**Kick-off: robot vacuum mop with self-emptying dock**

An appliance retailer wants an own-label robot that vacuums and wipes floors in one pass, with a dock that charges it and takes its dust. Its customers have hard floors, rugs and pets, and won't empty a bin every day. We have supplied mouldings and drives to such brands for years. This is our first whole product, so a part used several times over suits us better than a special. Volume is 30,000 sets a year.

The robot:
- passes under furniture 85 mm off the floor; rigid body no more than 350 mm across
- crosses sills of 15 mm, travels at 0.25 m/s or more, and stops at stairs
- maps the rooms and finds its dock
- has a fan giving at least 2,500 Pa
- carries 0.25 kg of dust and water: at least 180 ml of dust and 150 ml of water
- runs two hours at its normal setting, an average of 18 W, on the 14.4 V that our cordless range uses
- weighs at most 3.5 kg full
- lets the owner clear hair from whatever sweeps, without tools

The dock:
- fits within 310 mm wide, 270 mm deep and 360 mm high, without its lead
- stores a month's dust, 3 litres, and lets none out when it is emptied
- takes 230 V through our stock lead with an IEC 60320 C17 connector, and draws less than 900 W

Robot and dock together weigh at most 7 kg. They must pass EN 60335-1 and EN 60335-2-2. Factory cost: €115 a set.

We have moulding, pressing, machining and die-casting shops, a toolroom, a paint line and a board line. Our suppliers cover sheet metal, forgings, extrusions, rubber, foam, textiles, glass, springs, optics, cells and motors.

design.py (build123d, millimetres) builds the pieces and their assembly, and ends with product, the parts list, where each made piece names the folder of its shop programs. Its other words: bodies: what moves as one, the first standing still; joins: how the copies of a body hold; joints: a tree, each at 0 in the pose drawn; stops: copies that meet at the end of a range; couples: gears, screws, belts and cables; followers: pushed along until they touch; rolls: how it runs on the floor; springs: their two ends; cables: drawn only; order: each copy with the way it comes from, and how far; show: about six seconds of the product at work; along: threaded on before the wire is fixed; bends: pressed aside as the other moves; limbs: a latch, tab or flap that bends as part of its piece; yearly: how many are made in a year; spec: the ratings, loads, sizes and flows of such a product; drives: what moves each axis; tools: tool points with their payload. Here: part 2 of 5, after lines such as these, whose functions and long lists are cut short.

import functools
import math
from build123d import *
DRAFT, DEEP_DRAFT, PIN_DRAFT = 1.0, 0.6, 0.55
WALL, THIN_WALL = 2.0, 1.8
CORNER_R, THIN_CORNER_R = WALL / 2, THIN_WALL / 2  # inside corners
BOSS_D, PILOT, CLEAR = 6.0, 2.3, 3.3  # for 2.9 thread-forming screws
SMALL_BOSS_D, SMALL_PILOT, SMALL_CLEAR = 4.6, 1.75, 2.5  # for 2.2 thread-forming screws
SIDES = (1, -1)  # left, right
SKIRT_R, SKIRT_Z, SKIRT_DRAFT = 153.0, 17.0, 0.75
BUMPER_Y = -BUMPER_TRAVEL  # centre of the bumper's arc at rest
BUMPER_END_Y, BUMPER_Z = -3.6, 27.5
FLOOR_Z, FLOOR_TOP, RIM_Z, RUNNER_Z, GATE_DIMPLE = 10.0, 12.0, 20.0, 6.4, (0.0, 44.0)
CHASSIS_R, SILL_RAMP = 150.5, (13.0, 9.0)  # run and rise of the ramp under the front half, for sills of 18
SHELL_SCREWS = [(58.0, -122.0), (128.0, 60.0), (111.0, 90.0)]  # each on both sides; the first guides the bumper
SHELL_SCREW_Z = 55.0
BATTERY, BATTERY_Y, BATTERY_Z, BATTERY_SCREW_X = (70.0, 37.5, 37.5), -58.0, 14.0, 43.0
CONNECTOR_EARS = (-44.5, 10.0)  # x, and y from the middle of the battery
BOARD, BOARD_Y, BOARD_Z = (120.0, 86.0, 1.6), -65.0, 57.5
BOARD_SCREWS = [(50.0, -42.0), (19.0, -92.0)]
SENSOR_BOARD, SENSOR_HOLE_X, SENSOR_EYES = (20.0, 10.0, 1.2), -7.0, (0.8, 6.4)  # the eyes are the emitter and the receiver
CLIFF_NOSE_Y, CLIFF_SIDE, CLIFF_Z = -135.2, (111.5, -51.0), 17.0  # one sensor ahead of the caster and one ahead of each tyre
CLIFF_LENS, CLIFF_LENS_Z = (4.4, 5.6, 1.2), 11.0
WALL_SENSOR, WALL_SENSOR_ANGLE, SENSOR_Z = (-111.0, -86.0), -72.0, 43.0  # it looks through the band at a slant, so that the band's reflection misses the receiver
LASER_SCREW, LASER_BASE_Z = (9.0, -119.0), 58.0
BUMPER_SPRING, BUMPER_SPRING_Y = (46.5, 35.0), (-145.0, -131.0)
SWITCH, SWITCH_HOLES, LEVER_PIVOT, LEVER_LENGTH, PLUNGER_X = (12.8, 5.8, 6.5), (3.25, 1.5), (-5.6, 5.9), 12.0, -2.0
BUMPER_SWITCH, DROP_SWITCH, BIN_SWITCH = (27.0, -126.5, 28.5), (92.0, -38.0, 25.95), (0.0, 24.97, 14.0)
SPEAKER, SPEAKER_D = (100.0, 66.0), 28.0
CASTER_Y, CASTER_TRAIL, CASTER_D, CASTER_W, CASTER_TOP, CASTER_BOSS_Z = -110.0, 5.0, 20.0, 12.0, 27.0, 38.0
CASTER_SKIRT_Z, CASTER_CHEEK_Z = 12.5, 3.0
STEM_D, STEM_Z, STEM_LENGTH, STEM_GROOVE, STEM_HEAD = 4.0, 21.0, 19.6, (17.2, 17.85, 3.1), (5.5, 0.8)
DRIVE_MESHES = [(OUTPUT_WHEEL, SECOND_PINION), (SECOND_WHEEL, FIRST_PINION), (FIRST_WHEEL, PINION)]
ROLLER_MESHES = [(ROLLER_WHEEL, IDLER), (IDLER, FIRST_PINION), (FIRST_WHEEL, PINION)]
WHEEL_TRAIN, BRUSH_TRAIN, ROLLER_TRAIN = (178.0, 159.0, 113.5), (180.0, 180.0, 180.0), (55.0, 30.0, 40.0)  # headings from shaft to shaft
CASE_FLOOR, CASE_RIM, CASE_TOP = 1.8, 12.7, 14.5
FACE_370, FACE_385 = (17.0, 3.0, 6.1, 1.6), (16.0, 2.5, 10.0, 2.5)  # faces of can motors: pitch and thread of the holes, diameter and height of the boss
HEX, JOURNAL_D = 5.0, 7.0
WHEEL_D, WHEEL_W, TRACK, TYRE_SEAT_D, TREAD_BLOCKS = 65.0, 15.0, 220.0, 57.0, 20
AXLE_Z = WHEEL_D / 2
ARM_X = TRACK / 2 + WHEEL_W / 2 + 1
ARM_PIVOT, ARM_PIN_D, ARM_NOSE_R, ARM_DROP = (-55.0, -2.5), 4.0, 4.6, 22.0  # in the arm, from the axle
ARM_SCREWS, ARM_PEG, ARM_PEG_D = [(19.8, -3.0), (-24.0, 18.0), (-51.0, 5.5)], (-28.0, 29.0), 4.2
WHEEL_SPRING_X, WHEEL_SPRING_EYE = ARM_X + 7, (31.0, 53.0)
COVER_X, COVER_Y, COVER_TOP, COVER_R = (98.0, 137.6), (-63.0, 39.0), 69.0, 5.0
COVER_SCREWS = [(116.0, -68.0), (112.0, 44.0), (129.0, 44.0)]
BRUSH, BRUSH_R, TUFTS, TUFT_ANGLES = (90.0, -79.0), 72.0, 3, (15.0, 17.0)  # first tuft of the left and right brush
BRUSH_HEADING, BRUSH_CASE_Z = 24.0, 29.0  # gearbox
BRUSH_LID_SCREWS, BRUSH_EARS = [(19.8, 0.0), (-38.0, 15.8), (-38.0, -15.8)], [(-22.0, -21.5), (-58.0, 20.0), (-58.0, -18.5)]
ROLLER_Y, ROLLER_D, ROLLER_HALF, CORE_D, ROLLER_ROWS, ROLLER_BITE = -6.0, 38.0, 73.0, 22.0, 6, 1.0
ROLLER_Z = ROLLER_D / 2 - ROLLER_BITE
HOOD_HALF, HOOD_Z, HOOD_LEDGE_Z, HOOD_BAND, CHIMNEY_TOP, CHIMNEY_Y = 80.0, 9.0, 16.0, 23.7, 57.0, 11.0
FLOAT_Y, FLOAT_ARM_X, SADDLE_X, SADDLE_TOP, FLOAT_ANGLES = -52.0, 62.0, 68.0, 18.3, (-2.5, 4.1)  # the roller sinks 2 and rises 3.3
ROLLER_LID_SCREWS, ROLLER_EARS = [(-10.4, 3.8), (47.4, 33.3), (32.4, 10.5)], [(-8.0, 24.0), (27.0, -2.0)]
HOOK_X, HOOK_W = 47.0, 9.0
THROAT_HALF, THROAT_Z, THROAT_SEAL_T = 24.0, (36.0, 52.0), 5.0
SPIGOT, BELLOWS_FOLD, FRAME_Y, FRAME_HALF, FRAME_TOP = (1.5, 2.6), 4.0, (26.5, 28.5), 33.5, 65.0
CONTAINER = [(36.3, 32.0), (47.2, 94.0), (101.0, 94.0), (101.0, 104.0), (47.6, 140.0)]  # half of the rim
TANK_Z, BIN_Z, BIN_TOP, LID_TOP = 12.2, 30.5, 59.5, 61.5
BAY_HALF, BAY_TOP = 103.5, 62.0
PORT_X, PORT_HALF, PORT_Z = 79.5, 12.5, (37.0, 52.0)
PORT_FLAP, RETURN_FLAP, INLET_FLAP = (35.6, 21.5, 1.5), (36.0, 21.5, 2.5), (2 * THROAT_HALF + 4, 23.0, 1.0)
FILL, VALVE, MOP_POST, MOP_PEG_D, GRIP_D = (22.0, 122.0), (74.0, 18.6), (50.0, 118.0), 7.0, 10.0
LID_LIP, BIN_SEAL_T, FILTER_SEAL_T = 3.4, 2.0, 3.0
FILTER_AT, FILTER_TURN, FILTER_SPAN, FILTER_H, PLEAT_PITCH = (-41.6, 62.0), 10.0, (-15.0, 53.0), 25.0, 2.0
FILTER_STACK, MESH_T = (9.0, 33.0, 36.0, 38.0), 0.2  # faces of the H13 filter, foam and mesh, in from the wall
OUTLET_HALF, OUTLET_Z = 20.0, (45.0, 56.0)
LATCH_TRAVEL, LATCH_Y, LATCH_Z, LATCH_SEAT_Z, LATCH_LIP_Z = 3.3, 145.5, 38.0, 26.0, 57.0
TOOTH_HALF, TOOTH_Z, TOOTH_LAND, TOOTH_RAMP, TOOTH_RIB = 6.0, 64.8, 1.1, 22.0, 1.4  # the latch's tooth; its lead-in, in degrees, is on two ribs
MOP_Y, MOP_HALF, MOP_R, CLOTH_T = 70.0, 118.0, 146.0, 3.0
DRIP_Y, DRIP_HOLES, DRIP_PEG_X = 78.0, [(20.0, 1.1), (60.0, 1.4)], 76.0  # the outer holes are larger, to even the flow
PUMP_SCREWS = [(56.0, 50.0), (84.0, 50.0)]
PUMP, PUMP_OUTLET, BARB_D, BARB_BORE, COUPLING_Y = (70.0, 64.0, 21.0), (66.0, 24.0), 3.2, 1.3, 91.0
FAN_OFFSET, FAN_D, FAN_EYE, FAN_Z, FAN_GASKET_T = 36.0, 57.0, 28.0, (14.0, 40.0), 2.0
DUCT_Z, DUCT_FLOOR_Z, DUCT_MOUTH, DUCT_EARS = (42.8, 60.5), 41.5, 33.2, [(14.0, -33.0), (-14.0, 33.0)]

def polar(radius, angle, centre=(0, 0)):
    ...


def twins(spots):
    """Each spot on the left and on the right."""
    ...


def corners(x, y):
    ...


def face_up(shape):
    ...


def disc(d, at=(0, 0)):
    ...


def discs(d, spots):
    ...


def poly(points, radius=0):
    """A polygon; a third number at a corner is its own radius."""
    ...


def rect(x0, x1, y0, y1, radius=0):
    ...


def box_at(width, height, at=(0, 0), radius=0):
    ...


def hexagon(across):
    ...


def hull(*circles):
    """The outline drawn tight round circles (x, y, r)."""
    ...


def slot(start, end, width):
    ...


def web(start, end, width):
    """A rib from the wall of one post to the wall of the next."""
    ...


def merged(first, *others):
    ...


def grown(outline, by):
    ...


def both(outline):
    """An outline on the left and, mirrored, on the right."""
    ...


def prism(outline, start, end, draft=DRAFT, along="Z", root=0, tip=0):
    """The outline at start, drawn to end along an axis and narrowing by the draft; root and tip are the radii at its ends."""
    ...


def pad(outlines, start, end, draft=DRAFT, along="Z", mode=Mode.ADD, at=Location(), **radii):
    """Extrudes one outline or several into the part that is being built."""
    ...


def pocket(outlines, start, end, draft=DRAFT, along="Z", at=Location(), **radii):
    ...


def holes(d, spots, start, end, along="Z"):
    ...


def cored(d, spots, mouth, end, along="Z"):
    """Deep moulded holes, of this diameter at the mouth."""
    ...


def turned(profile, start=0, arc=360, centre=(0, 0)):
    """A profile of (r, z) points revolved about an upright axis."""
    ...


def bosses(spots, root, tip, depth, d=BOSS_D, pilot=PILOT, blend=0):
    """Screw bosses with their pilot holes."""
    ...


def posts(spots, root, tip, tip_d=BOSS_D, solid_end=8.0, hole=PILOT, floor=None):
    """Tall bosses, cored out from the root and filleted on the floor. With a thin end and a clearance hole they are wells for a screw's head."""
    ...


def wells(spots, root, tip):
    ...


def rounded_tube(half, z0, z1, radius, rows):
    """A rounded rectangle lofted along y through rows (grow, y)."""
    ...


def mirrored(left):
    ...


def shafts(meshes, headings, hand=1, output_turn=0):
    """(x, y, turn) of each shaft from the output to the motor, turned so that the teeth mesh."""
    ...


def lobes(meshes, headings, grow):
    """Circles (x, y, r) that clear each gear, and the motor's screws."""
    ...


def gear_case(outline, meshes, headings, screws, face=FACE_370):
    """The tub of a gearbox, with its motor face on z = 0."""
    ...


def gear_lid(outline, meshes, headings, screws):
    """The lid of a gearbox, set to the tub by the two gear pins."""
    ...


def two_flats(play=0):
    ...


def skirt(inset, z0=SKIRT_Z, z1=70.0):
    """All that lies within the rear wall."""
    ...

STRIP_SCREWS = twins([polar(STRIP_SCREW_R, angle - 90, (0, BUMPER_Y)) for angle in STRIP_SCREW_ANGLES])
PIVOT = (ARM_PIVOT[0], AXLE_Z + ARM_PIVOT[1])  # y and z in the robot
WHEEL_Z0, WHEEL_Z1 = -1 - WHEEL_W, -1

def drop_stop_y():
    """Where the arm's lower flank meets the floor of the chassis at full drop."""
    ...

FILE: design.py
def make_tyre():
    """Two rows of tread blocks, half a pitch apart."""
    middle = (WHEEL_Z0 + WHEEL_Z1) / 2
    with BuildPart() as p:
        for row, edge in enumerate((WHEEL_Z0, WHEEL_Z1)):
            gaps = [Rot(Z=360 * (k + row / 2) / TREAD_BLOCKS) * box_at(3, 6, (0, AXLE_Z + 1.2)) for k in range(TREAD_BLOCKS)]
            pad(disc(WHEEL_D), middle, edge, DEEP_DRAFT)
            pocket(gaps, edge, middle + math.copysign(0.5, edge - middle), 2)
        pocket(disc(TYRE_SEAT_D), WHEEL_Z0, WHEEL_Z1, DEEP_DRAFT)
    return p.part


def cover_outline(inset=0):
    return rect(COVER_X[0] + inset, COVER_X[1] - inset, COVER_Y[0] + inset, COVER_Y[1] - inset, COVER_R - inset)


def cover_bores():
    return [prism(disc(ARM_PIN_D - 0.04, PIVOT), 90, 200, 0, "X"), prism(disc(3, WHEEL_SPRING_EYE), WHEEL_SPRING_X - 2, 200, 0, "X")]


def cover_window():
    """The motor swings through here; the window is wider above the pivot."""
    top = COVER_TOP - THIN_WALL - 1.2
    return prism(poly([(-50.4, RIM_Z), (-19, RIM_Z), (-19, top, 2), (-55.4, top, 2), (-55.4, 41, 2), (-50.4, 41)]), 80, COVER_X[0] + 3.4, 0, "X")


def make_left_wheel_cover():
    roof = COVER_TOP - THIN_WALL
    eye_y, eye_z = WHEEL_SPRING_EYE
    with BuildPart() as p:
        pad(cover_outline(), RIM_Z, COVER_TOP, DEEP_DRAFT, tip=THIN_CORNER_R + THIN_WALL)
        pad([slot((x, y), (x - 1, y * 0.85), 9.4) for x, y in COVER_SCREWS], RIM_Z, RIM_Z + 5.2)
        pocket(discs(6.4, COVER_SCREWS), RIM_Z + 5.2, RIM_Z + WALL)
        pocket(cover_outline(THIN_WALL), RIM_Z, roof, DEEP_DRAFT, tip=THIN_CORNER_R)
        pad(rect(WHEEL_SPRING_X - 0.9, WHEEL_SPRING_X + 0.9, eye_y - 3.2, COVER_Y[1] - 1.2), roof, eye_z - 3.5, DEEP_DRAFT)
        pad(rect(ARM_X + CASE_RIM + 0.1, COVER_X[1] - 1.2, -1, 1), roof, AXLE_Z + lobes(DRIVE_MESHES, WHEEL_TRAIN, 1.7)[0][2], DEEP_DRAFT)  # upper stop
        pocket(rect(WHEEL_SPRING_X - 3.8, WHEEL_SPRING_X + 3.8, ARM_PEG[0], eye_y - 3.2, 1), roof, COVER_TOP, 0)  # the spring is hooked in through here
        holes(CLEAR, COVER_SCREWS, RIM_Z, RIM_Z + WALL)
        add([cover_window(), *cover_bores()], mode=Mode.SUBTRACT)
    return p.part


def make_right_wheel_cover():
    return mirrored(make_left_wheel_cover())


WHEEL_SPRING_D, WHEEL_SPRING_WIRE = 6.0, 0.7
PEG = (ARM_PEG[0], AXLE_Z + ARM_PEG[1])
SPRING_HEADING = math.degrees(math.atan2(WHEEL_SPRING_EYE[1] - PEG[1], WHEEL_SPRING_EYE[0] - PEG[0]))
WHEEL_SPRING_LENGTH = math.dist(PEG, WHEEL_SPRING_EYE) - ARM_PEG_D / 2 - 3.6


def coil(outer, wire, length):
    with BuildPart() as p:
        pad(disc(outer) - disc(outer - 2 * wire), 0, length, 0)
    return p.part


def make_wheel_spring():
    return coil(WHEEL_SPRING_D, WHEEL_SPRING_WIRE, WHEEL_SPRING_LENGTH)


BUMPER_SPRING_SIZE = (5.4, 0.4, BUMPER_SPRING_Y[1] - BUMPER_SPRING_Y[0])
LATCH_SPRING_SIZE = (5.6, 0.5, LATCH_Z - LATCH_SEAT_Z)
PIN_SPRING_SIZE = (5.1, 0.4, 12.0)


def make_bumper_spring():
    return coil(*BUMPER_SPRING_SIZE)


def make_latch_spring():
    return coil(*LATCH_SPRING_SIZE)


def make_pin_spring():
    return coil(*PIN_SPRING_SIZE)


# ======== Robot: side-brush gearboxes and caster ========
def brush_outline(grow):
    return hull(*lobes(DRIVE_MESHES, BRUSH_TRAIN, grow)[::3])


def brush_place(side):
    """The gearbox hangs motor up, with its spindle on the origin."""
    return Plane((side * BRUSH[0], BRUSH[1], BRUSH_CASE_Z), x_dir=(*polar(1, side * BRUSH_HEADING), 0), z_dir=(0, 0, -1)).location


def plan_spot(place, x, y):
    return tuple((place * Pos(x, y)).position)[:2]


BRUSH_SCREWS = twins([plan_spot(brush_place(1), *ear) for ear in BRUSH_EARS])


def make_left_brush_case():
    with BuildPart() as p:
        pad([slot((x, y), (x + 2, y * 0.45), 7.4) for x, y in BRUSH_EARS], 0, CASE_FLOOR, 0)
        gear_case(brush_outline, DRIVE_MESHES, BRUSH_TRAIN, BRUSH_LID_SCREWS)
        holes(JOURNAL_D + 0.25, [(0, 0)], 0, CASE_FLOOR)
        holes(CLEAR, BRUSH_EARS, 0, CASE_FLOOR)
    return p.part


def make_right_brush_case():
    return mirrored(make_left_brush_case())


def make_brush_case_lid():
    """The same on both sides."""
    with BuildPart() as p:
        gear_lid(brush_outline, DRIVE_MESHES, BRUSH_TRAIN, BRUSH_LID_SCREWS)
        pad(disc(11), CASE_TOP, BRUSH_CASE_Z - FLOOR_Z)  # bearing, and pilot in the chassis
        holes(JOURNAL_D + 0.25, [(0, 0)], CASE_RIM, 20)
    return p.part


CASTER_AXLE = (CASTER_TRAIL, CASTER_D / 2)


def caster_bore():
    return prism(disc(2.96, CASTER_AXLE), -10, 60, 0, "X")


def make_caster_fork():
    """The cheeks slope down ahead of the roller, and lift it onto a sill."""
    top, (axle_y, _) = CASTER_TOP - 0.8, CASTER_AXLE
    side_view = poly([(-16, top), (-16, CASTER_SKIRT_Z), (axle_y - 7.1, CASTER_CHEEK_Z), (axle_y + 4, CASTER_CHEEK_Z), (16, CASTER_SKIRT_Z), (16, top)])
    with BuildPart() as p:
        pad(both(rect(CASTER_W / 2 + 0.2, CASTER_W / 2 + 2.6, -14.9, 14.9)), top - WALL, CASTER_CHEEK_Z, DEEP_DRAFT)
        pad(side_view, -20, 20, 0, "X", mode=Mode.INTERSECT)
        add(prism(disc(35.2), CASTER_SKIRT_Z, top) - prism(disc(32.8), CASTER_SKIRT_Z, top - WALL))
        pad(disc(8.4), top - WALL, STEM_Z)
        pad(disc(8.4), top, CASTER_TOP - 0.05)
        holes(STEM_D - 0.08, [(0, 0)], STEM_Z, CASTER_TOP)
        pocket(disc(STEM_D + 0.5), STEM_Z, STEM_Z + 0.6, 30)  # lead-in
        add(caster_bore(), mode=Mode.SUBTRACT)
    return p.part


def make_caster_roller():
    r, half = CASTER_D / 2, CASTER_W / 2
    section = [(1.62, half), (3.4, half), (3.6, 1), (7.2, 1), (7.4, half - 0.3), (r - 0.9, half - 0.3), (r - 0.1, half - 2.5)]
    with BuildPart() as p:
        add(turned(section + [(r, 0)] + [(x, -z) for x, z in section[::-1]]))
    return p.part


def make_caster_stem():
    """Its head keeps the fork on; a wire ring in its groove snaps out above the chassis' boss."""
    r, (groove0, groove1, groove_d), (head_d, head) = STEM_D / 2, STEM_GROOVE, STEM_HEAD
    with BuildPart() as p:
        add(turned([(0, -head), (head_d / 2 - 0.3, -head), (head_d / 2, 0.3 - head), (head_d / 2, 0), (r, 0, 0.2), (r, groove0), (groove_d / 2, groove0), (groove_d / 2, groove1), (r, groove1),
                    (r, STEM_LENGTH - 0.3), (r - 0.3, STEM_LENGTH), (0, STEM_LENGTH)]))
    return p.part


# ======== Robot: floating roller module ========
ROLLER = (ROLLER_Y, ROLLER_Z)
FLOAT_PIVOT = (FLOAT_Y, HOOD_LEDGE_Z)
HOOD_SCREWS = [(ROLLER_Y + y, ROLLER_Z + z) for y, z in ROLLER_EARS]


def floated(y, z, angle):
    """The height of a point of the housing when it has floated by an angle."""
    return FLOAT_PIVOT[1] + (y - FLOAT_Y) * math.sin(math.radians(angle)) + (z - FLOAT_PIVOT[1]) * math.cos(math.radians(angle))


def hood_section(radius, bottom):
    """A half round over the roller, on two walls that open downward."""
    return merged(face_up(disc(2 * radius, ROLLER) & rect(-50, 50, ROLLER_Z + 1, 60)),
                  poly([(ROLLER_Y + way * (math.sqrt(radius**2 - 1) + grow), z) for way, grow, z in ((-1, 0.3, bottom), (1, 0.3, bottom), (1, 0, ROLLER_Z + 1), (-1, 0, ROLLER_Z + 1))]))


def throat_outline(grow=0):
    return rect(-THROAT_HALF - grow, THROAT_HALF + grow, THROAT_Z[0] - grow, THROAT_Z[1] + grow, 4 + grow)


def hood_bores():
    return [prism(throat_outline(), CHIMNEY_Y - 4, 90, 0, "Y"), prism(disc(10.1, ROLLER), HOOD_HALF - 3.5, 150, 0, "X"),
            *(prism(outline, HOOD_HALF - 6.5, 150, 0, "X") for outline in discs(SMALL_PILOT, HOOD_SCREWS))]


def make_roller_housing():
    band = [(ROLLER_Y - HOOD_BAND + 0.15, HOOD_Z), (ROLLER_Y + HOOD_BAND - 0.15, HOOD_Z), (ROLLER_Y + HOOD_BAND, HOOD_LEDGE_Z), (ROLLER_Y - HOOD_BAND, HOOD_LEDGE_Z)]
    (top_y, top_z), (rear_y, _) = HOOD_SCREWS
    room = (prism(hood_section(20.3, HOOD_Z), -HOOD_HALF, HOOD_HALF, 0, "X") & prism(rect(WALL - HOOD_HALF, HOOD_HALF - WALL, -40, 30), HOOD_Z, 45, DEEP_DRAFT)).solid()
    room = room.fillet(CORNER_R, [edge for edge in room.edges() if abs(edge.center().X) > ROLLER_HALF and edge.center().Z > HOOD_Z + 1])
    with BuildPart() as p:
        pad([hood_section(22.3, HOOD_LEDGE_Z), poly(band)], -HOOD_HALF, HOOD_HALF, 0, "X")
        pad(rect(-32, 32, -8, CHIMNEY_Y, 4), ROLLER_Z + 2, CHIMNEY_TOP)
        fillet(p.edges(Select.NEW), CORNER_R)
        pad(throat_outline(SPIGOT[0]), CHIMNEY_Y - 1, CHIMNEY_Y + SPIGOT[1], 0, "Y")
        pad(rect(top_y - 2.4, top_y + 2.4, top_z - 7, top_z + 2.4), HOOD_HALF - 8, HOOD_HALF, 0, "X")
        pad(box_at(10, 4.8, (rear_y - 2.4, HOOD_LEDGE_Z)), HOOD_HALF - 8, HOOD_HALF, 0, "X")
        for side in SIDES:
            x = side * FLOAT_ARM_X
            pad(slot(FLOAT_PIVOT, (ROLLER_Y - 22, HOOD_LEDGE_Z), 6), x - 2, x + 2, 0, "X")
            pad(rect(x - 1.5, x + 1.5, -38.5, -35.5), HOOD_LEDGE_Z - 2, 2 * FLOOR_TOP - floated(-35.5, FLOOR_TOP, FLOAT_ANGLES[0]), 0)  # lands on the chassis when the robot is lifted
            pad(disc(4, FLOAT_PIVOT), x, side * (SADDLE_X + 3), 0, "X")
        add(room, mode=Mode.SUBTRACT)
        pocket(rect(-30, 30, -6, CHIMNEY_Y - 2.15, 2), ROLLER_Z + 2, CHIMNEY_TOP - WALL, tip=CORNER_R)
        pocket(merged(disc(10.1, ROLLER), box_at(10.1, 10, (ROLLER_Y, ROLLER_Z - 5))), -HOOD_HALF, 3 - HOOD_HALF, 0, "X")
        add(hood_bores(), mode=Mode.SUBTRACT)
    return p.part


def bellows_form(wall):
    (cuff, length), start, end = SPIGOT, CHIMNEY_Y, FRAME_Y[0]
    step = (end - start - 2 * length) / 4
    rows = [(0, start), *((BELLOWS_FOLD * (k % 2), start + length + k * step) for k in range(5)), (0, end)]
    return rounded_tube(THROAT_HALF, *THROAT_Z, 4, [(cuff - 0.1 + wall + grow, y) for grow, y in rows])


def make_throat_bellows():
    """Rubber of 35 Shore A, 0.85 thick in the folds. Its cuffs are stretched over the spigots of the floating housing and of the fixed frame, and glued."""
    with BuildPart() as p:
        add(bellows_form(1.6))
        add(bellows_form(0), mode=Mode.SUBTRACT)
    return p.part


def make_throat_frame():
    """Stands in two channels of the chassis and under the roof's ribs, and carries the seal against the bin."""
    outline = [(9, FLOOR_TOP + 12, 2), (9, FLOOR_TOP), (FRAME_HALF, FLOOR_TOP), (FRAME_HALF, THROAT_Z[1] + 6, 3), (22, THROAT_Z[1] + 6, 1), (22, FRAME_TOP, 1)]
    with BuildPart() as p:
        pad(poly(outline + [(-x, *rest) for x, *rest in outline[::-1]]), FRAME_Y[1], FRAME_Y[0], 0, "Y")
        pad(throat_outline(SPIGOT[0]), FRAME_Y[0], FRAME_Y[0] - SPIGOT[1], 0, "Y")
        pocket(throat_outline(), FRAME_Y[1], FRAME_Y[0] - SPIGOT[1], DEEP_DRAFT, "Y")
    return p.part


def make_throat_seal():
    with BuildPart() as p:
        pad(throat_outline(4.2) - throat_outline(), 0, THROAT_SEAL_T, 0)  # the bin squeezes it by a quarter
    return p.part


def make_pivot_cap():
    with BuildPart() as p:
        pad(poly([(-3.4, -11, 1.5), (3.4, -11, 1.5), (3.4, 5.7), (-3.4, 5.7)]), 0, WALL, 0)
        pad(rect(-3.4, 3.4, 4.1, 5.7), 0, -1.5, 0)  # hooks over the saddle
        holes(CLEAR, [(0, -7)], 0, WALL)
    return p.part


HOOK_RAMP = [(0.15, HOOD_LEDGE_Z - 0.1), (-0.55, HOOD_LEDGE_Z + 0.8)]  # 38 degrees: a finger pulls one side off with 25 N


def hook_taper(x):
    """The sides of a hook, and of the window under it, lean 3.5 degrees."""
    return prism(box_at(HOOK_W + 0.7, 80, (x, ROLLER_Y)), HOOD_Z - WALL, 20, 3.5)


def hook_windows():
    steel = [(-1.7, HOOD_Z - WALL), (0.3, HOOD_Z - WALL), *HOOK_RAMP, (-1.1, HOOK_RAMP[1][1])]
    return [prism(poly([(ROLLER_Y + way * (HOOD_BAND + out), z) for out, z in steel]), -80, 80, 0, "X") & hook_taper(x) for x, way in corners(HOOK_X, 1)]


def make_roller_cover():
    """Its two skids carry the housing on the floor and set the roller's bite; their slopes and its front edge ride up a sill."""
    under = HOOD_Z - WALL
    skid = poly([(ROLLER_Y - 16, under), (ROLLER_Y + 4, 0.05, 6), (ROLLER_Y + 16, 0.05, 3), (ROLLER_Y + HOOD_BAND - 1, under)])
    hook = [(0.3, HOOD_Z - WALL), (1.75, HOOD_Z - WALL), (1.35, 19.3), (0.35, 19.3), (-0.55, 17.3), *HOOK_RAMP[::-1]]
    with BuildPart() as p:
        pad(merged(box_at(2 * HOOD_HALF, 2 * HOOD_BAND, (0, ROLLER_Y), 2), *both(box_at(HOOK_W + 6, 2 * HOOD_BAND + 4, (HOOK_X, ROLLER_Y), 1))), HOOD_Z - WALL, HOOD_Z, 0)
        pocket(box_at(2 * HOOD_HALF - 8, 34.4, (0, ROLLER_Y), 3), HOOD_Z - WALL, HOOD_Z, 0)
        for x0, x1 in ((-HOOD_HALF, -HOOK_X - HOOK_W), (HOOK_W - HOOK_X, HOOK_X - HOOK_W), (HOOK_X + HOOK_W, HOOD_HALF)):
            pocket(poly([(ROLLER_Y - HOOD_BAND, under), (ROLLER_Y - HOOD_BAND + 2, under), (ROLLER_Y - HOOD_BAND, under + 1)]), x0, x1, 0, "X")
        add([prism(skid, -HOOD_HALF, HOOD_HALF, 0, "X") & prism(outline, under, 0) for outline in both(rect(HOOD_HALF - 3.2, HOOD_HALF - 1, -40, 30))])
        add(hook_windows(), mode=Mode.SUBTRACT)
        for x, way in corners(HOOK_X, 1):
            add(prism(poly([(ROLLER_Y + way * (HOOD_BAND + out), z) for out, z in hook]), -80, 80, 0, "X") & hook_taper(x))
        pad(box_at(2 * ROLLER_HALF, 1.4, (0, ROLLER_Y + 19.1)), HOOD_Z - WALL, HOOD_Z - WALL - 3, 0)  # backs the lip
        pad(box_at(1.8, 7, (1 - HOOD_HALF, ROLLER_Y)), HOOD_Z, ROLLER_Z - 5.05)  # holds up the end cap
    return p.part


def make_roller_lip():
    with BuildPart() as p:
        pad(box_at(2 * ROLLER_HALF, HOOD_Z - WALL), 0, 1, 0)
    return p.part


def roller_outline(grow):
    return hull(*lobes(ROLLER_MESHES, ROLLER_TRAIN, grow))


def make_roller_gear_case():
    idler = shafts(ROLLER_MESHES, ROLLER_TRAIN)[1]
    with BuildPart() as p:
        pad([hull((*ear, 3), (*idler[:2], 6)) for ear in ROLLER_EARS], 0, CASE_FLOOR, 0)
        gear_case(roller_outline, ROLLER_MESHES, ROLLER_TRAIN, ROLLER_LID_SCREWS, FACE_385)
        pad(disc(10), 0, -2.8, 0)
        holes(JOURNAL_D + 0.25, [(0, 0)], -2.8, CASE_FLOOR)
        holes(SMALL_CLEAR, ROLLER_EARS, 0, CASE_FLOOR)
    return p.part


def make_roller_gear_lid():
    with BuildPart() as p:
        gear_lid(roller_outline, ROLLER_MESHES, ROLLER_TRAIN, ROLLER_LID_SCREWS)
        holes(JOURNAL_D + 0.25, [(0, 0)], CASE_RIM, CASE_TOP)
    return p.part


def roller_root(grow=0):
    """The T that holds a blade or a bristle row in the core."""
    r = CORE_D / 2
    return [(r + 0.2, 0.8 + grow), (r - 1.6 + grow, 0.8 + grow), (r - 1.6 + grow, 1.9 + grow), (r - 3.4 - grow, 1.9 + grow)]


def whole(half):
    return half + [(x, -y) for x, y in half[::-1]]


def core_section():
    return face_up(disc(CORE_D) - [hexagon(10), *(Rot(Z=360 * k / ROLLER_ROWS) * poly(whole(roller_root(0.05))) for k in range(ROLLER_ROWS))])


def blade_section():
    return poly(whole([(ROLLER_D / 2, 0.45), *roller_root()]))


def make_roller_core():
    with BuildPart() as p:
        pad(core_section(), -ROLLER_HALF, ROLLER_HALF, 0)
    return p.part


def make_roller_blade():
    with BuildPart() as p:
        pad(blade_section(), -ROLLER_HALF, ROLLER_HALF, 0)
    return p.part


def make_bristle_row():
    with BuildPart() as p:
        pad(poly(whole(roller_root())), -ROLLER_HALF, ROLLER_HALF, 0)
        pad([slot((0, z - 1.2), (0, z + 1.2), 1.5) for z in range(-69, 70, 6)], CORE_D / 2, ROLLER_D / 2, 0, "X")
    return p.part


def roller_end():
    pad(disc(CORE_D + 4), 0, WALL, 0)
    pad(hexagon(9.92), 0, -8, 0)


def make_roller_drive_end():
    """The slot is short, so that the roller's far end can swing out of the hood."""
    with BuildPart() as p:
        roller_end()
        pocket(two_flats(0.5), WALL, -8, 0)
        pocket(disc(8.6), WALL, 1.2, 20)
        pocket(disc(8), -8, -1)
    return p.part


def make_roller_idle_end():
    with BuildPart() as p:
        roller_end()
        pad(disc(5), WALL, 8, 0)
        pocket(disc(6.6), -8, 0)
        holes(2, [(0, 0)], 0, 6)
    return p.part


def make_roller_end_cap():
    with BuildPart() as p:
        pad(disc(16), 2.4, 4.6, 0)
        pad(disc(10), 4.6, 9.8, 0)
        holes(5.25, [(0, 0)], 2.4, 8.4)
    return p.part


# ======== Robot: container, mop and fan duct ========
@functools.cache
def container_outline(inset=0):
    return grown(poly(CONTAINER + [(-x, y) for x, y in CONTAINER[::-1]], 5), -inset)


def container_hull():
    return prism(container_outline(), BIN_TOP, TANK_Z)


def container_wall(x, y, heading):
    """The outer face of the container at a point of its rim: x along the wall, y up it, z outward."""
    nx, ny = polar(1, heading)
    lean = math.radians(DRAFT)
    return Plane((x, y, BIN_TOP), x_dir=(-ny, nx, 0), z_dir=(nx * math.cos(lean), ny * math.cos(lean), -math.sin(lean))).location


def port_wall(side):
    (x0, y0), (x1, y1) = CONTAINER[-2:]
    return container_wall(side * PORT_X, y0 + (y1 - y0) * (PORT_X - x0) / (x1 - x0), math.degrees(math.atan2(x0 - x1, side * (y1 - y0))))


FILTER_PLACE = Pos(*FILTER_AT) * Rot(Z=FILTER_TURN)  # +x points into the bin
FAN_PLACE = FILTER_PLACE * Pos(-FAN_OFFSET, 0)
BIN_FLOOR, FILTER_W = BIN_Z + WALL, FILTER_SPAN[1] - FILTER_SPAN[0]


def bin_windows():
    ports = [prism(outline, 100, 200, 0, "Y") for outline in both(rect(PORT_X - PORT_HALF, PORT_X + PORT_HALF, *PORT_Z, 4))]
    outlet = prism(rect(FILTER_AT[1] - OUTLET_HALF, FILTER_AT[1] + OUTLET_HALF, *OUTLET_Z, 3), -200, -30, 0, "X") - FILTER_PLACE * prism(rect(3.5, 40, -40, 40), 0, 80, 0)
    return [prism(throat_outline(), CONTAINER[0][1] + 4, -40, 0, "Y"), outlet, *ports]


def make_dust_bin():
    (first, *_, last), (near, far) = FILTER_STACK, FILTER_SPAN

    def channel(y, way):
        """Round one end of the filters, from the seat of the H13 filter to the lip over the mesh."""
        steps = [(first - 1.7, -0.1), (first - 1.7, -2), (first + 0.1, -2), (first + 0.1, -0.1), (last - 0.1, -0.1), (last - 0.1, -3), (last + 1.8, -3), (last + 1.8, 1.8), (first, 1.8)]
        return [(x, y + way * step) for x, step in steps]

    with BuildPart() as p:
        pad(container_outline(), BIN_TOP, BIN_Z)
        pocket(container_outline(WALL), BIN_TOP, BIN_FLOOR, tip=CORNER_R)
        pad(container_outline(2.65) - container_outline(3.8), BIN_Z, BIN_Z - 1.2, 0)  # sets it on the tank for welding
        # The filters slide down between two channels, whose walls close the clean room behind them
        pad([poly([*channel(near, -1), (1, -OUTLET_HALF - 4.8), (1, -OUTLET_HALF - 2.4)]), poly([*channel(far, 1), (1, far + 1.8), (1, OUTLET_HALF + 4), (2.8, OUTLET_HALF + 4), (2.8, far - 0.1)])],
            BIN_FLOOR, BIN_FLOOR + FILTER_H - 0.1, DEEP_DRAFT, at=FILTER_PLACE, root=THIN_CORNER_R)
        pocket(rect(near + 0.2, far - 0.2, BIN_FLOOR, BIN_FLOOR + 3, 1), first + 0.07, last - 0.07, 0, "X", at=FILTER_PLACE)  # the filters stand on the floor
        pad(disc(15.4, FILL), BIN_FLOOR, BIN_TOP, DEEP_DRAFT, root=CORNER_R)
        pocket(disc(11, FILL), BIN_TOP, BIN_Z, DEEP_DRAFT)
        add(bin_windows(), mode=Mode.SUBTRACT)
    return p.part


def make_bin_lid():
    with BuildPart() as p:
        pad(container_outline(), BIN_TOP, LID_TOP, 0)
        pad(container_outline(LID_LIP) - container_outline(LID_LIP + 1.2), BIN_TOP, BIN_TOP - BIN_SEAL_T, 0)
        holes(15.2, [FILL], BIN_TOP, LID_TOP)
    return p.part


def tank_bore():
    return prism(disc(6.6, VALVE), CONTAINER[2][1] + 4, 40, 0, "Y") - prism(rect(-50, 50, 0, 200), 0, 60, 0)


def make_water_tank():
    sockets = twins([MOP_POST])
    with BuildPart() as p:
        pad(container_outline(0.5), BIN_Z, TANK_Z, tip=CORNER_R + WALL)
        pocket(container_outline(0.5 + WALL), BIN_Z, TANK_Z + WALL, tip=CORNER_R)
        pad(container_outline(1.25) - container_outline(1.75), BIN_Z, BIN_Z + 0.4, 25)  # energy director, which melts into the bin's floor
        pad(discs(GRIP_D + 4, sockets), TANK_Z + WALL, TANK_Z + 7, root=CORNER_R, tip=CORNER_R)
        pocket(discs(GRIP_D + 0.12, sockets), TANK_Z, TANK_Z + 5.2, DEEP_DRAFT)
        add(tank_bore(), mode=Mode.SUBTRACT)
    return p.part


def make_fill_plug():
    """A pinhole lets air in as the pump draws water."""
    with BuildPart() as p:
        add(turned([(0.4, 1.8), (7.4, 1.8), (7.4, 0), (5.7, 0), (5.6, -5), (5, -6), (3.6, -6), (3.5, 0), (0.4, 0)]))
    return p.part


def make_tank_grommet():
    """Seals on the robot's coupling at its outer end, and grips the check valve at its inner end."""
    with BuildPart() as p:
        add(turned([(1.9, -1), (4.6, -1), (4.6, 0), (3.45, 0), (3.4, 8.4), (2.8, 9), (1.5, 9), (1.5, -0.4)]))
    return p.part


def make_water_coupling():
    with BuildPart() as p:
        bore, barb = BARB_BORE / 2, BARB_D / 2
        add(turned([(bore, -6.5), (barb - 0.1, -6.5), (barb, -5.8), (barb + 0.05, -WALL), (2.5, -WALL), (2.5, 0), (4, 0), (4, 1.4), (barb + 0.05, 1.4), (barb, 6.2), (barb - 0.1, 7), (bore, 7), (bore - 0.08, 0)]))
    return p.part


def flap(width, height, thickness):
    with BuildPart() as p:
        pad(box_at(width, height, radius=3), 0, thickness, 0)
    return p.part


def make_port_flap():
    """A door, fast along its outboard edge: the robot's fan draws it shut, and 0.3 kPa from the dock swings it into the mouth."""
    return flap(*PORT_FLAP)


def make_return_flap():
    """Stiff: it lifts 0.7 mm at the 0.45 kPa of cleaning, and 4 mm at the 2.4 kPa of emptying, to sweep the far corner."""
    return flap(*RETURN_FLAP)


def make_inlet_flap():
    return flap(*INLET_FLAP)


def make_bin_seal():
    with BuildPart() as p:
        pad(container_outline(1.4) - container_outline(LID_LIP), 0, BIN_SEAL_T, 0)  # the wall squeezes it by 30%
    return p.part

def make_filter_seal():
    """Closes the gap between the lid and the filters."""
    with BuildPart() as p:
        cover = poly([(0.6, -OUTLET_HALF - 6), (FILTER_STACK[0], FILTER_SPAN[0] - 2.4), (FILTER_STACK[-1] + 2, FILTER_SPAN[0] - 2.4), (FILTER_STACK[-1] + 2, FILTER_SPAN[1] + 2.4), (0.6, FILTER_SPAN[1] + 2.4)], 1)
        pad(face_up((FILTER_PLACE * cover) & container_outline(LID_LIP + 1.3)), 0, FILTER_SEAL_T, 0)
    return p.part


def make_mop_grip():
    """Squeezed 10% by a peg of the mop plate, which it holds with about 19 N."""
    with BuildPart() as p:
        pad(disc(GRIP_D) - disc(MOP_PEG_D - 0.4), 0, 3, 0)
    return p.part


def make_filter_mesh():
    with BuildPart() as p:
        pad(box_at(FILTER_W - 2.4, FILTER_H - 2), 0, MESH_T, 0)
    return p.part


def make_mesh_frame():
    """Moulded onto the woven mesh."""
    pitch = (FILTER_W - 4) / 4
    with BuildPart() as p:
        pad(box_at(FILTER_W - 0.2, FILTER_H, radius=1), 0, WALL, 0)
        pocket([box_at(pitch - 1.6, FILTER_H - 5, (pitch * (k - 1.5), 0), 1) for k in range(4)], WALL, 0)
        add(make_filter_mesh(), mode=Mode.SUBTRACT)
    return p.part


def make_foam_filter():
    with BuildPart() as p:
        pad(box_at(FILTER_W, FILTER_H, radius=1), 0, 3, 0)
    return p.part


def make_container_cover():
    """The white piece of the rear wall, with a collar to each port and a track for the latch."""
    port = rect(PORT_X - 14.3, PORT_X + 16.5, 33.5, 57.5, 3)
    with BuildPart() as p:
        pad(both(grown(port, 1.9)), 142, 100, DEEP_DRAFT, "Y")
        pad(both(rect(10.2, 11.9, LATCH_SEAT_Z - 1.7, BIN_TOP)) + [rect(-11.9, 11.9, LATCH_SEAT_Z - 1.7, LATCH_SEAT_Z + 0.1)], 152, 139, DEEP_DRAFT, "Y")
        pad(both(rect(3.1, 4.4, LATCH_SEAT_Z - 1, LATCH_SEAT_Z + 3)), 152, 142, DEEP_DRAFT, "Y")
        add(skirt(1), mode=Mode.INTERSECT)
        add(container_hull(), mode=Mode.SUBTRACT)
        add((skirt(0) - skirt(WALL)) & prism(rect(1 - BAY_HALF, BAY_HALF - 1, SKIRT_Z, LID_TOP + 0.1), 100, 160, 0, "Y"))
        fillet(p.edges(Select.NEW).filter_by(lambda edge: abs(edge.center().X) > 11.5 or edge.center().Z < LATCH_SEAT_Z - 1), THIN_CORNER_R)
        add([prism(outline, 100, 146, DEEP_DRAFT, "Y") & skirt(WALL) for outline in both(grown(port, 0.45))], mode=Mode.SUBTRACT)
        pocket(both(rect(PORT_X - 13.4, PORT_X + 13.4, 33.8, 57.2, 3)), 100, 146, DEEP_DRAFT, "Y")
        pocket(rect(-8.4, 8.4, LATCH_Z - LATCH_TRAVEL, LATCH_LIP_Z, 1), 149.5, 160, 0, "Y")
    return p.part


def make_container_latch():
    """A thumb goes into its pocket and presses down, while the fingers hook under the cover's edge and pull."""
    back, front = 150.0, 140.4
    ramp_foot = TOOTH_Z - (back - TOOTH_LAND - front) * math.tan(math.radians(TOOTH_RAMP))
    with BuildPart() as p:
        pad(rect(-TOOTH_HALF, TOOTH_HALF, 60, TOOTH_Z + 1), back, back - WALL, DEEP_DRAFT, "Y")
        pad(both(rect(TOOTH_HALF - TOOTH_RIB, TOOTH_HALF, 60, TOOTH_Z + 1)), back, front, DEEP_DRAFT, "Y")
        pad(poly([(front, 60), (back, 60), (back, TOOTH_Z), (back - TOOTH_LAND, TOOTH_Z), (front, ramp_foot)]), -TOOTH_HALF - 1, TOOTH_HALF + 1, 0, "X", Mode.INTERSECT)
        pad(rect(-10, 10, LATCH_Z - 0.08, 61), back, front, DRAFT, "Y")
        pad([rect(-7, 7, z, z + THIN_WALL) for z in (LATCH_Z, LATCH_LIP_Z - THIN_WALL)], back, back + 2.4, 0, "Y")
        pocket(rect(-8.2, 8.2, LATCH_Z + THIN_WALL, LATCH_LIP_Z - THIN_WALL, 1.2), back, front + THIN_WALL, DRAFT, "Y")
        pocket(rect(-8.2, 8.2, LATCH_LIP_Z, 59.2), front, back - WALL, DRAFT, "Y")
        pad(both(rect(3.1, 4.4, LATCH_Z - 2.4, LATCH_Z + 0.5)), back, 142, DEEP_DRAFT, "Y")
    return p.part


DRIP_SPOTS = [(side * x, DRIP_Y, d) for side in SIDES for x, d in DRIP_HOLES]


def mop_outline(grow=0):
    outline = face_up(disc(2 * (MOP_R + grow)) & rect(-MOP_HALF - grow, MOP_HALF + grow, MOP_Y - grow, 160))
    return face_up(outline.fillet_2d(6, outline.vertices().group_by(Axis.Y)[0]))


def make_mop_plate():
    top = CLOTH_T + WALL
    pegs = twins([MOP_POST])
    with BuildPart() as p:
        pad(mop_outline(), CLOTH_T, top, 0)
        ribs = [rect(-100, 100, y - 0.8, y + 0.8) for y in (88, 98)] + [rect(-76, 76, MOP_POST[1] - 0.8, MOP_POST[1] + 0.8)]
        pad(ribs + [rib for x, end in ((MOP_POST[0], 132), (72, 120)) for rib in both(rect(x - 0.8, x + 0.8, 84, end))], top, FLOOR_Z - 0.8, DEEP_DRAFT, root=THIN_CORNER_R)
        pad(discs(GRIP_D + 2, pegs), top, TANK_Z, root=CORNER_R)
        pad(discs(MOP_PEG_D, pegs), TANK_Z, TANK_Z + 2.8, 0)
        pad(discs(MOP_PEG_D, pegs), TANK_Z + 2.8, TANK_Z + 4.6, 10)
        pocket(discs(GRIP_D - 1.8, pegs), CLOTH_T, TANK_Z - WALL)
        cored(3.6, pegs, TANK_Z - WALL, TANK_Z + 3)
        holes(7, [spot[:2] for spot in DRIP_SPOTS], CLOTH_T, top)
    return p.part


def make_mop_cloth():
    with BuildPart() as p:
        pad(mop_outline(1), 0, CLOTH_T, 0)
    return p.part


def make_drip_bar():
    with BuildPart() as p:
        pad(slot((-DRIP_PEG_X, DRIP_Y), (DRIP_PEG_X, DRIP_Y), 7), FLOOR_Z, FLOOR_Z - 3, 0)
        pocket(slot((-PUMP_OUTLET[0] - 2, DRIP_Y), (PUMP_OUTLET[0] + 2, DRIP_Y), 3.4), FLOOR_Z, FLOOR_Z - 1.6, 0)
        pad(discs(2.8, twins([(DRIP_PEG_X, DRIP_Y)])), FLOOR_Z, FLOOR_Z + 1.5, 0)
        for x, y, d in DRIP_SPOTS:
            holes(d, [(x, y)], FLOOR_Z - 3, FLOOR_Z)
    return p.part


def duct_outline(inset=0):
    return hull((0, 0, 20 - inset), *((DUCT_MOUTH - 3, way * 25, 3 - inset) for way in SIDES))


def duct_window():
    return prism(rect(-OUTLET_HALF, OUTLET_HALF, *OUTLET_Z, 3), DUCT_MOUTH - 4, 90, 0, "X")


def make_fan_duct():
    z0, z1 = DUCT_Z
    with BuildPart() as p:
        pad(duct_outline(), z0, z1)
        pad([hull((x, y, 4), (x * 0.4, y * 0.45, 7)) for x, y in DUCT_EARS], z0, z0 + WALL, 0)
        pocket(duct_outline(THIN_WALL), z0, z1 - THIN_WALL, tip=THIN_CORNER_R)
        holes(CLEAR, DUCT_EARS, z0, z0 + WALL)
        add(duct_window(), mode=Mode.SUBTRACT)
    return p.part


def make_duct_floor():
    with BuildPart() as p:
        pad(duct_outline(), DUCT_FLOOR_Z, DUCT_Z[0], 0)
        pad(duct_outline(THIN_WALL + 0.1) - grown(duct_outline(), -THIN_WALL - 1.5), DUCT_Z[0], DUCT_Z[0] + 1, 0)
        holes(FAN_EYE, [(0, 0)], DUCT_FLOOR_Z, DUCT_Z[0])
    return p.part


def make_fan_gasket():
    """The duct's floor squeezes it by a quarter on the fan, all round the eye."""
    with BuildPart() as p:
        pad(disc(39) - disc(FAN_EYE), 0, FAN_GASKET_T, 0)
    return p.part


def make_fan_mount():
    with BuildPart() as p:
        pad(disc(52) - disc(34), 0, 2, 0)
    return p.part


def make_outlet_seal():
    window = box_at(2 * OUTLET_HALF, OUTLET_Z[1] - OUTLET_Z[0], radius=3)
    with BuildPart() as p:
        pad(grown(window, 4.1) - window, 0, 4, 0)
    return p.part


# ======== Robot: chassis ========
def dish(inset=0, top=RIM_Z):
    """All that lies within the chassis' rim; the front half follows the bumper's arc, and slopes like a sledge."""
    r, (run, rise) = CHASSIS_R - inset, SILL_RAMP
    rear = [(CHASSIS_R - 4 - inset * 0.45, FLOOR_Z + inset, inset / 2), (r - 0.1 - inset / 10, RIM_Z - 3), (r, RIM_Z), (r, top + 1)]
    front = [(CHASSIS_R - run - inset * 0.3, FLOOR_Z + inset), (r - 0.02, FLOOR_Z + rise + inset * 0.45), (r, RIM_Z + inset / 4), (r, top + 1)]
    halves = [turned([(0, FLOOR_Z + inset), *edge, (0, top + 1)], start, 180, (0, y)) for edge, start, y in ((rear, 0, 0), (front, 180, BUMPER_Y))]
    between = prism(poly(rear + [(-x, *rest) for x, *rest in rear[::-1]]), BUMPER_Y, 0, 0, "Y")
    return (halves[0] + between + halves[1]) & prism(rect(-160, 160, -160, 160), 0, top, 0)


def battery_cover_outline(grow=0):
    return merged(box_at(79 + 2 * grow, 44 + 2 * grow, (0, BATTERY_Y), 3 + grow), slot((-BATTERY_SCREW_X, BATTERY_Y), (BATTERY_SCREW_X, BATTERY_Y), 9 + 2 * grow))


def cliff_outline(inset=0):
    return box_at(SENSOR_BOARD[0] - 2 * inset, SENSOR_BOARD[1] - 2 * inset, radius=max(2 - inset, 0.8))


def cliff_mouth(grow=0):
    """The part of a cliff housing that passes through the floor."""
    return box_at(11.8 + 2 * grow, 7.6 + 2 * grow, (sum(SENSOR_EYES) / 2, 0), 1 + grow)


BATTERY_SCREWS = twins([(BATTERY_SCREW_X, BATTERY_Y)])
CAP_SCREWS = twins([(SADDLE_X, FLOAT_Y - 7)])
DUCT_SCREWS = [plan_spot(FAN_PLACE, *ear) for ear in DUCT_EARS]
BAY_ROOF = BATTERY_Z + BATTERY[2] + 1.5
BLADES_Z, BLADES_Y = BAY_ROOF - 11, [BATTERY_Y + 3.5 * k for k in (-1, 0, 1)]
CONNECTOR_SCREWS = [(CONNECTOR_EARS[0], BATTERY_Y + way * CONNECTOR_EARS[1]) for way in SIDES]
CLIFFS = [Pos(-CLIFF_SIDE[0], CLIFF_SIDE[1]) * Rot(Z=90), Pos(0, CLIFF_NOSE_Y), Pos(*CLIFF_SIDE) * Rot(Z=90)]
WALL_SENSOR_PLACE = Pos(*WALL_SENSOR) * Rot(Z=WALL_SENSOR_ANGLE)  # the middle of its board; it looks along its -y


def battery_bay(grow=0):
    return prism(box_at(BATTERY[0] + 1.6 + 2 * grow, BATTERY[1] + 2 + 2 * grow, (0, BATTERY_Y), 2 + grow), BATTERY_Z, BAY_ROOF + grow, DEEP_DRAFT, tip=THIN_CORNER_R + grow)


def connector_window():
    """Through the end of the battery bay; its edges lean 4 degrees."""
    return prism(rect(-42.9, -33, BATTERY_Y - 6.8, BATTERY_Y + 6.8, 1.9), BAY_ROOF + THIN_WALL, BLADES_Z, 4)


def make_chassis():
    spring_x, spring_z = BUMPER_SPRING
    seat_y = BUMPER_SPRING_Y[1]
    (x0, y0), (x1, y1) = CONTAINER[:2]

    def bumper_seats(grow, radius):
        return both(box_at(SWITCH[0] + 3 + 2 * grow, SWITCH[2] + 1.5 + 2 * grow, (BUMPER_SWITCH[0], BUMPER_SWITCH[1] - SWITCH[2] / 2 + 0.75), radius))

    def drop_seats(grow, radius):
        return both(box_at(SWITCH[1] + 3 + 2 * grow, SWITCH[0] + 3 + 2 * grow, DROP_SWITCH[:2], radius))

    with BuildPart() as p:
        # What reaches the rim: collars under the wheel covers, the wall sensor's posts, the bay's walls, the seats of the bumper springs
        pad(both(cover_outline()), FLOOR_TOP, RIM_Z, DEEP_DRAFT, root=THIN_CORNER_R)
        pocket(both(cover_outline(THIN_WALL)), RIM_Z, FLOOR_TOP - 0.1, DEEP_DRAFT, tip=THIN_CORNER_R)
        pad(both(rect(COVER_X[1] - 0.6, CHASSIS_R, BUMPER_Y - 0.4, BUMPER_Y + THIN_WALL)), FLOOR_Z + 1, RIM_Z - 1, DEEP_DRAFT)  # closes the step from the ramp to the rim
        pad(discs(11.9, twins(SHELL_SCREWS)), FLOOR_TOP, FLOOR_TOP + WALL, root=CORNER_R)  # fillets round the screw wells
        pad(both(box_at(3.8, 3.8, (SENSOR_BOARD[0] / 2 + 0.4, 0.5))), FLOOR_Z + 1, SENSOR_Z + 5, DEEP_DRAFT, at=WALL_SENSOR_PLACE)
        pad(both(rect(BAY_HALF - 1, BAY_HALF + 1, COUPLING_Y - WALL, 112)), FLOOR_TOP, 30, DEEP_DRAFT, root=CORNER_R)
        pad(both(poly([(spring_x + dx, seat_y + dy) for dx, dy in ((-4.6, -4), (-2.9, -4), (-2.9, -0.25), (2.9, -0.25), (2.9, -4), (4.6, -4), (4.6, 1.8), (-4.6, 1.8))])), FLOOR_TOP, spring_z + 4, DEEP_DRAFT, root=THIN_CORNER_R)
        add(dish(1, 60), mode=Mode.INTERSECT)
        add(dish() - dish(WALL))
        pad(both(poly([(x0 - 0.1, y0 - 2), (x0 + 1.8, y0 - 2), (x1 + 1.5, COUPLING_Y - WALL, CORNER_R + 0.2), (BAY_HALF, COUPLING_Y - WALL), (BAY_HALF, COUPLING_Y), (x1 - 0.2, COUPLING_Y, CORNER_R + WALL)])),
            FLOOR_TOP, 27, DEEP_DRAFT, root=CORNER_R)
        channel = [(-3, -2), (2, -2), (2, 2.6), (4, 2.6), (4, 4), (-3, 4), (-3, 2.05), (0.1, 2.05), (0.1, 0.05), (-3, 0.05)]  # for the throat frame
        pad(both(poly([(FRAME_HALF + dx, FRAME_Y[0] + dy) for dx, dy in channel])), FLOOR_TOP, FLOOR_TOP + 11, DEEP_DRAFT)
        runner = poly([(FLOAT_Y, FLOOR_Z), (-34.5, RUNNER_Z), (-32.6, RUNNER_Z), (-32.6, FLOOR_Z)])  # leads a sill past the roller cover's edge
        add([prism(runner, -60, 60, 0, "X") & prism(outline, FLOOR_Z, 0) for outline in both(rect(40.8, 42.4, -60, -32.6))])
        pad(both(rect(CHASSIS_R - 2.1, CHASSIS_R - 0.4, -12, -8)), RIM_Z, BUMPER_Z - WALL - 0.1, DEEP_DRAFT)  # the bumper's ends slide on these
        # Battery bay and caster well
        pad(battery_cover_outline(2), FLOOR_TOP, BATTERY_Z + THIN_WALL)
        add(battery_bay(THIN_WALL))
        pad(disc(39.8, (0, CASTER_Y)), FLOOR_TOP, CASTER_TOP + WALL, root=THIN_CORNER_R, tip=WALL)
        pad(disc(8.6, (0, CASTER_Y)), CASTER_TOP + WALL, CASTER_BOSS_Z, root=CORNER_R)
        # Switches
        pad(rect(-SWITCH[0] / 2 - 1.5, SWITCH[0] / 2 + 1.5, BIN_SWITCH[1] - 1.6, BIN_SWITCH[1] + 0.05), FLOOR_TOP, BIN_SWITCH[2] + SWITCH[1] - 3, DEEP_DRAFT)
        pad([rect(x - 0.7, x + 0.7, BIN_SWITCH[1] - 1, BIN_SWITCH[1] + SWITCH[2] - 1) for x in (-5, 5)], FLOOR_TOP, BIN_SWITCH[2], 0)
        pad(bumper_seats(0.2, 1.2), FLOOR_TOP, BUMPER_SWITCH[2] + 3, DEEP_DRAFT, root=THIN_CORNER_R)
        pad(drop_seats(0.15, 1.2), FLOOR_TOP, DROP_SWITCH[2] + 3, DEEP_DRAFT, root=THIN_CORNER_R)
        pocket(both(rect(BUMPER_SWITCH[0] - SWITCH[0] / 2, BUMPER_SWITCH[0] + SWITCH[0] / 2, -140, BUMPER_SWITCH[1])), BUMPER_SWITCH[2], 40, 0)
        pocket(both(box_at(SWITCH[1] + 0.1, SWITCH[0] + 0.1, DROP_SWITCH[:2])), DROP_SWITCH[2], 40, 0)
        pad(discs(1.85, twins([(BUMPER_SWITCH[0] + way * SWITCH_HOLES[0], BUMPER_SWITCH[1] - SWITCH_HOLES[1]) for way in SIDES])), BUMPER_SWITCH[2], BUMPER_SWITCH[2] + 3, 0)
        pocket(bumper_seats(-0.9, 1.6), FLOOR_Z, BUMPER_SWITCH[2] - THIN_WALL, 2, tip=THIN_CORNER_R)
        pocket(drop_seats(-0.9, 1.6), FLOOR_Z, DROP_SWITCH[2] - THIN_WALL, 2, tip=THIN_CORNER_R)
        pocket(box_at(SENSOR_BOARD[0] + 0.2, SENSOR_BOARD[2] + 4, (0, -2)), SENSOR_Z - 5, 60, 0, at=WALL_SENSOR_PLACE)  # a rebate for the wall sensor
        # Saddles of the roller housing
        pad(both(rect(SADDLE_X - 3.2, SADDLE_X + 3.2, FLOAT_Y - 4.5, FLOAT_Y + 4)), FLOOR_TOP, SADDLE_TOP)
        for side in SIDES:
            pocket(merged(disc(4.3, FLOAT_PIVOT), box_at(4.3, 4, (FLOAT_Y, HOOD_LEDGE_Z + 2))), side * (SADDLE_X - 4), side * (SADDLE_X + 4), 0, "X")
        # Seats of fan, speaker and pump; water feed
        pad(disc(FAN_D + 3.4) - disc(FAN_D + 0.4), FLOOR_TOP, FLOOR_TOP + 3, 0, at=FAN_PLACE)
        pad(disc(SPEAKER_D + 3.2, SPEAKER) - disc(SPEAKER_D + 0.2, SPEAKER), FLOOR_TOP, FLOOR_TOP + 3, 0)
        holes(2.5, [SPEAKER, *(polar(7, 60 * k, SPEAKER) for k in range(6))], FLOOR_Z, FLOOR_TOP)
        pad([box_at(4, 1.8, (-33, y)) for y in (4.7, 28.8)], FLOOR_TOP, FAN_Z[0] + 9, DEEP_DRAFT, at=FAN_PLACE)
        pad(disc(BARB_D + 0.1, (PUMP_OUTLET[0], DRIP_Y)), FLOOR_TOP, FLOOR_TOP + 4.5)
        holes(BARB_BORE, [(PUMP_OUTLET[0], DRIP_Y)], FLOOR_Z, FLOOR_TOP + 4.5)
        holes(3, twins([(DRIP_PEG_X, DRIP_Y)]), FLOOR_Z, FLOOR_TOP)
        pocket(merged(disc(5, VALVE), poly([(VALVE[0] + way * half, z) for way, half, z in ((-1, 2.5, VALVE[1]), (1, 2.5, VALVE[1]), (1, 2.7, 28), (-1, 2.7, 28))])), COUPLING_Y - 3, COUPLING_Y + 1, 0, "Y")
        pad(disc(17.6, GATE_DIMPLE), FLOOR_Z, RUNNER_Z, 60)  # a dimple for the sprue
        pocket(disc(16, GATE_DIMPLE), FLOOR_TOP, RUNNER_Z + WALL, 60)
        # Bosses, tied to their near neighbours
        pad(web(CONNECTOR_SCREWS[0], (-BOARD_SCREWS[0][0], BOARD_SCREWS[0][1]), 2.2), FLOOR_TOP, BLADES_Z, DEEP_DRAFT)
        pad(both(rect(BAY_HALF, SHELL_SCREWS[2][0], COUPLING_Y - WALL, COUPLING_Y + 2.4)), FLOOR_TOP, 30, DEEP_DRAFT)
        bosses(twins(COVER_SCREWS) + PUMP_SCREWS, FLOOR_TOP, RIM_Z, 8.5, blend=THIN_CORNER_R)
        bosses(CAP_SCREWS, FLOOR_TOP, SADDLE_TOP, 8.5, blend=THIN_CORNER_R)
        bosses(BRUSH_SCREWS, FLOOR_TOP, BRUSH_CASE_Z - CASE_FLOOR, 15, blend=THIN_CORNER_R)
        bosses(BATTERY_SCREWS, BATTERY_Z, BATTERY_Z + 9, 9)
        posts(twins(BOARD_SCREWS), FLOOR_Z, BOARD_Z, floor=FLOOR_TOP)
        posts(DUCT_SCREWS, FLOOR_Z, DUCT_Z[0], floor=FLOOR_TOP)
        posts(CONNECTOR_SCREWS, FLOOR_Z, BLADES_Z, SMALL_BOSS_D + 0.6, 7, SMALL_PILOT, FLOOR_TOP)
        posts(twins([LASER_SCREW]), CASTER_TOP, LASER_BASE_Z, floor=CASTER_TOP + WALL)
        wells(twins(SHELL_SCREWS), FLOOR_Z + 0.8, SHELL_SCREW_Z)
        # Openings
        pocket(discs(9.1, twins(SHELL_SCREWS)), FLOOR_Z, FLOOR_Z + 1, 0)
        pocket(battery_cover_outline(0.2), FLOOR_Z, BATTERY_Z)
        add([battery_bay(), connector_window()], mode=Mode.SUBTRACT)
        pocket(disc(36.2, (0, CASTER_Y)), FLOOR_Z, CASTER_TOP, tip=THIN_CORNER_R)
        holes(STEM_D + 0.2, [(0, CASTER_Y)], CASTER_TOP, CASTER_BOSS_Z)
        pocket(disc(STEM_D + 1.6, (0, CASTER_Y)), CASTER_TOP, CASTER_TOP + 1.6, 25)  # closes the caster's ring as it enters
        holes(11.2, twins([BRUSH]), FLOOR_Z, FLOOR_TOP)
        holes(5.6, STRIP_SCREWS, FLOOR_Z, RIM_Z)  # pass the screws of the bumper's strip
        for place in CLIFFS:
            pocket(cliff_mouth(0.1), FLOOR_Z, FLOOR_TOP, 0, at=place)
            pocket(cliff_outline(-0.1), FLOOR_TOP, RIM_Z - 4, 0, at=place)
        pocket(both(rect(COVER_X[0] + WALL + 0.2, COVER_X[1] - WALL - 0.2, drop_stop_y(), COVER_Y[1] - WALL - 0.2, 1.5)), FLOOR_Z, FLOOR_TOP + 2.8, 0)
        pocket(merged(rect(-84, 81, -32.5, 19.2, 2), rect(70, 97, -20, 9, 2), rect(70, 84, 5, 25.5, 2), *both(box_at(HOOK_W + 8, 30, (HOOK_X, 6), 1))), FLOOR_Z, FLOOR_TOP + CORNER_R, 0)
        pocket(poly([(1 - BAY_HALF, y1 + 1), (-30, y1 + 1), (-30, 118), (30, 118), (30, y1 + 1), (BAY_HALF - 1, y1 + 1), (BAY_HALF - 1, 160), (1 - BAY_HALF, 160)]), 31, FLOOR_Z - 1, DEEP_DRAFT)
    return p.part


def make_battery_cover():
    with BuildPart() as p:
        pad(battery_cover_outline(-0.1), BATTERY_Z, BATTERY_Z - THIN_WALL)
        pad(box_at(78.4, 43.4, (0, BATTERY_Y), 2.7), BATTERY_Z - THIN_WALL, FLOOR_Z)
        pocket(box_at(76, 41, (0, BATTERY_Y), 1.5), FLOOR_Z, BATTERY_Z - THIN_WALL)
        holes(CLEAR, BATTERY_SCREWS, BATTERY_Z - THIN_WALL, BATTERY_Z)
    return p.part


def make_battery_pad():
    with BuildPart() as p:
        pad(box_at(40, 28, radius=2), 0, 2, 0)
    return p.part


def make_cliff_housing():
    """Black, with a wall from the board to the underside, so that the receiver sees only what the floor sends back. The wall sensor has one too."""
    eyes, (width, depth, thickness) = [(x, 0) for x in SENSOR_EYES], CLIFF_LENS
    with BuildPart() as p:
        pad(cliff_outline(), FLOOR_TOP, CLIFF_Z, DEEP_DRAFT)
        pad(cliff_mouth(), FLOOR_TOP, FLOOR_Z, 0)
        pocket([box_at(width + 0.14, depth + 0.14, eye, 0.5) for eye in eyes], CLIFF_Z, CLIFF_LENS_Z, 0.5)
        pocket([box_at(2.6, depth + 1, eye, 0.4) for eye in eyes], CLIFF_Z, CLIFF_LENS_Z, 0.5)  # room for the stub of the lens's gate, either way round
        pocket([box_at(width - 1, depth - 1, eye, 0.5) for eye in eyes], FLOOR_Z, CLIFF_LENS_Z, 0)
        pocket(rect(1.2 - SENSOR_BOARD[0] / 2, SENSOR_EYES[0] - width / 2 - 1.2, -3.7, 3.7, 0.8), CLIFF_Z, FLOOR_TOP + 1.4)
    return p.part


def make_cliff_lens():
    with BuildPart() as p:
        pad(box_at(*CLIFF_LENS[:2], radius=0.5), 0, CLIFF_LENS[2], 0)
    return p.part


# ======== Circuit boards, bare ========
def board(size, screws, d):
    with BuildPart() as p:
        pad(box_at(*size[:2], radius=2), 0, size[2], 0)
        holes(d, screws, 0, size[2])
    return p.part


def on_edge(size, heading, along):
    """Where a socket's mouth lies on a board."""
    x, y = (round(v) for v in polar(1, heading))
    return (x * size[0] / 2, along) if x else (along, y * size[1] / 2)


MAIN_HOLES = [(x, y - BOARD_Y) for x, y in twins(BOARD_SCREWS)]
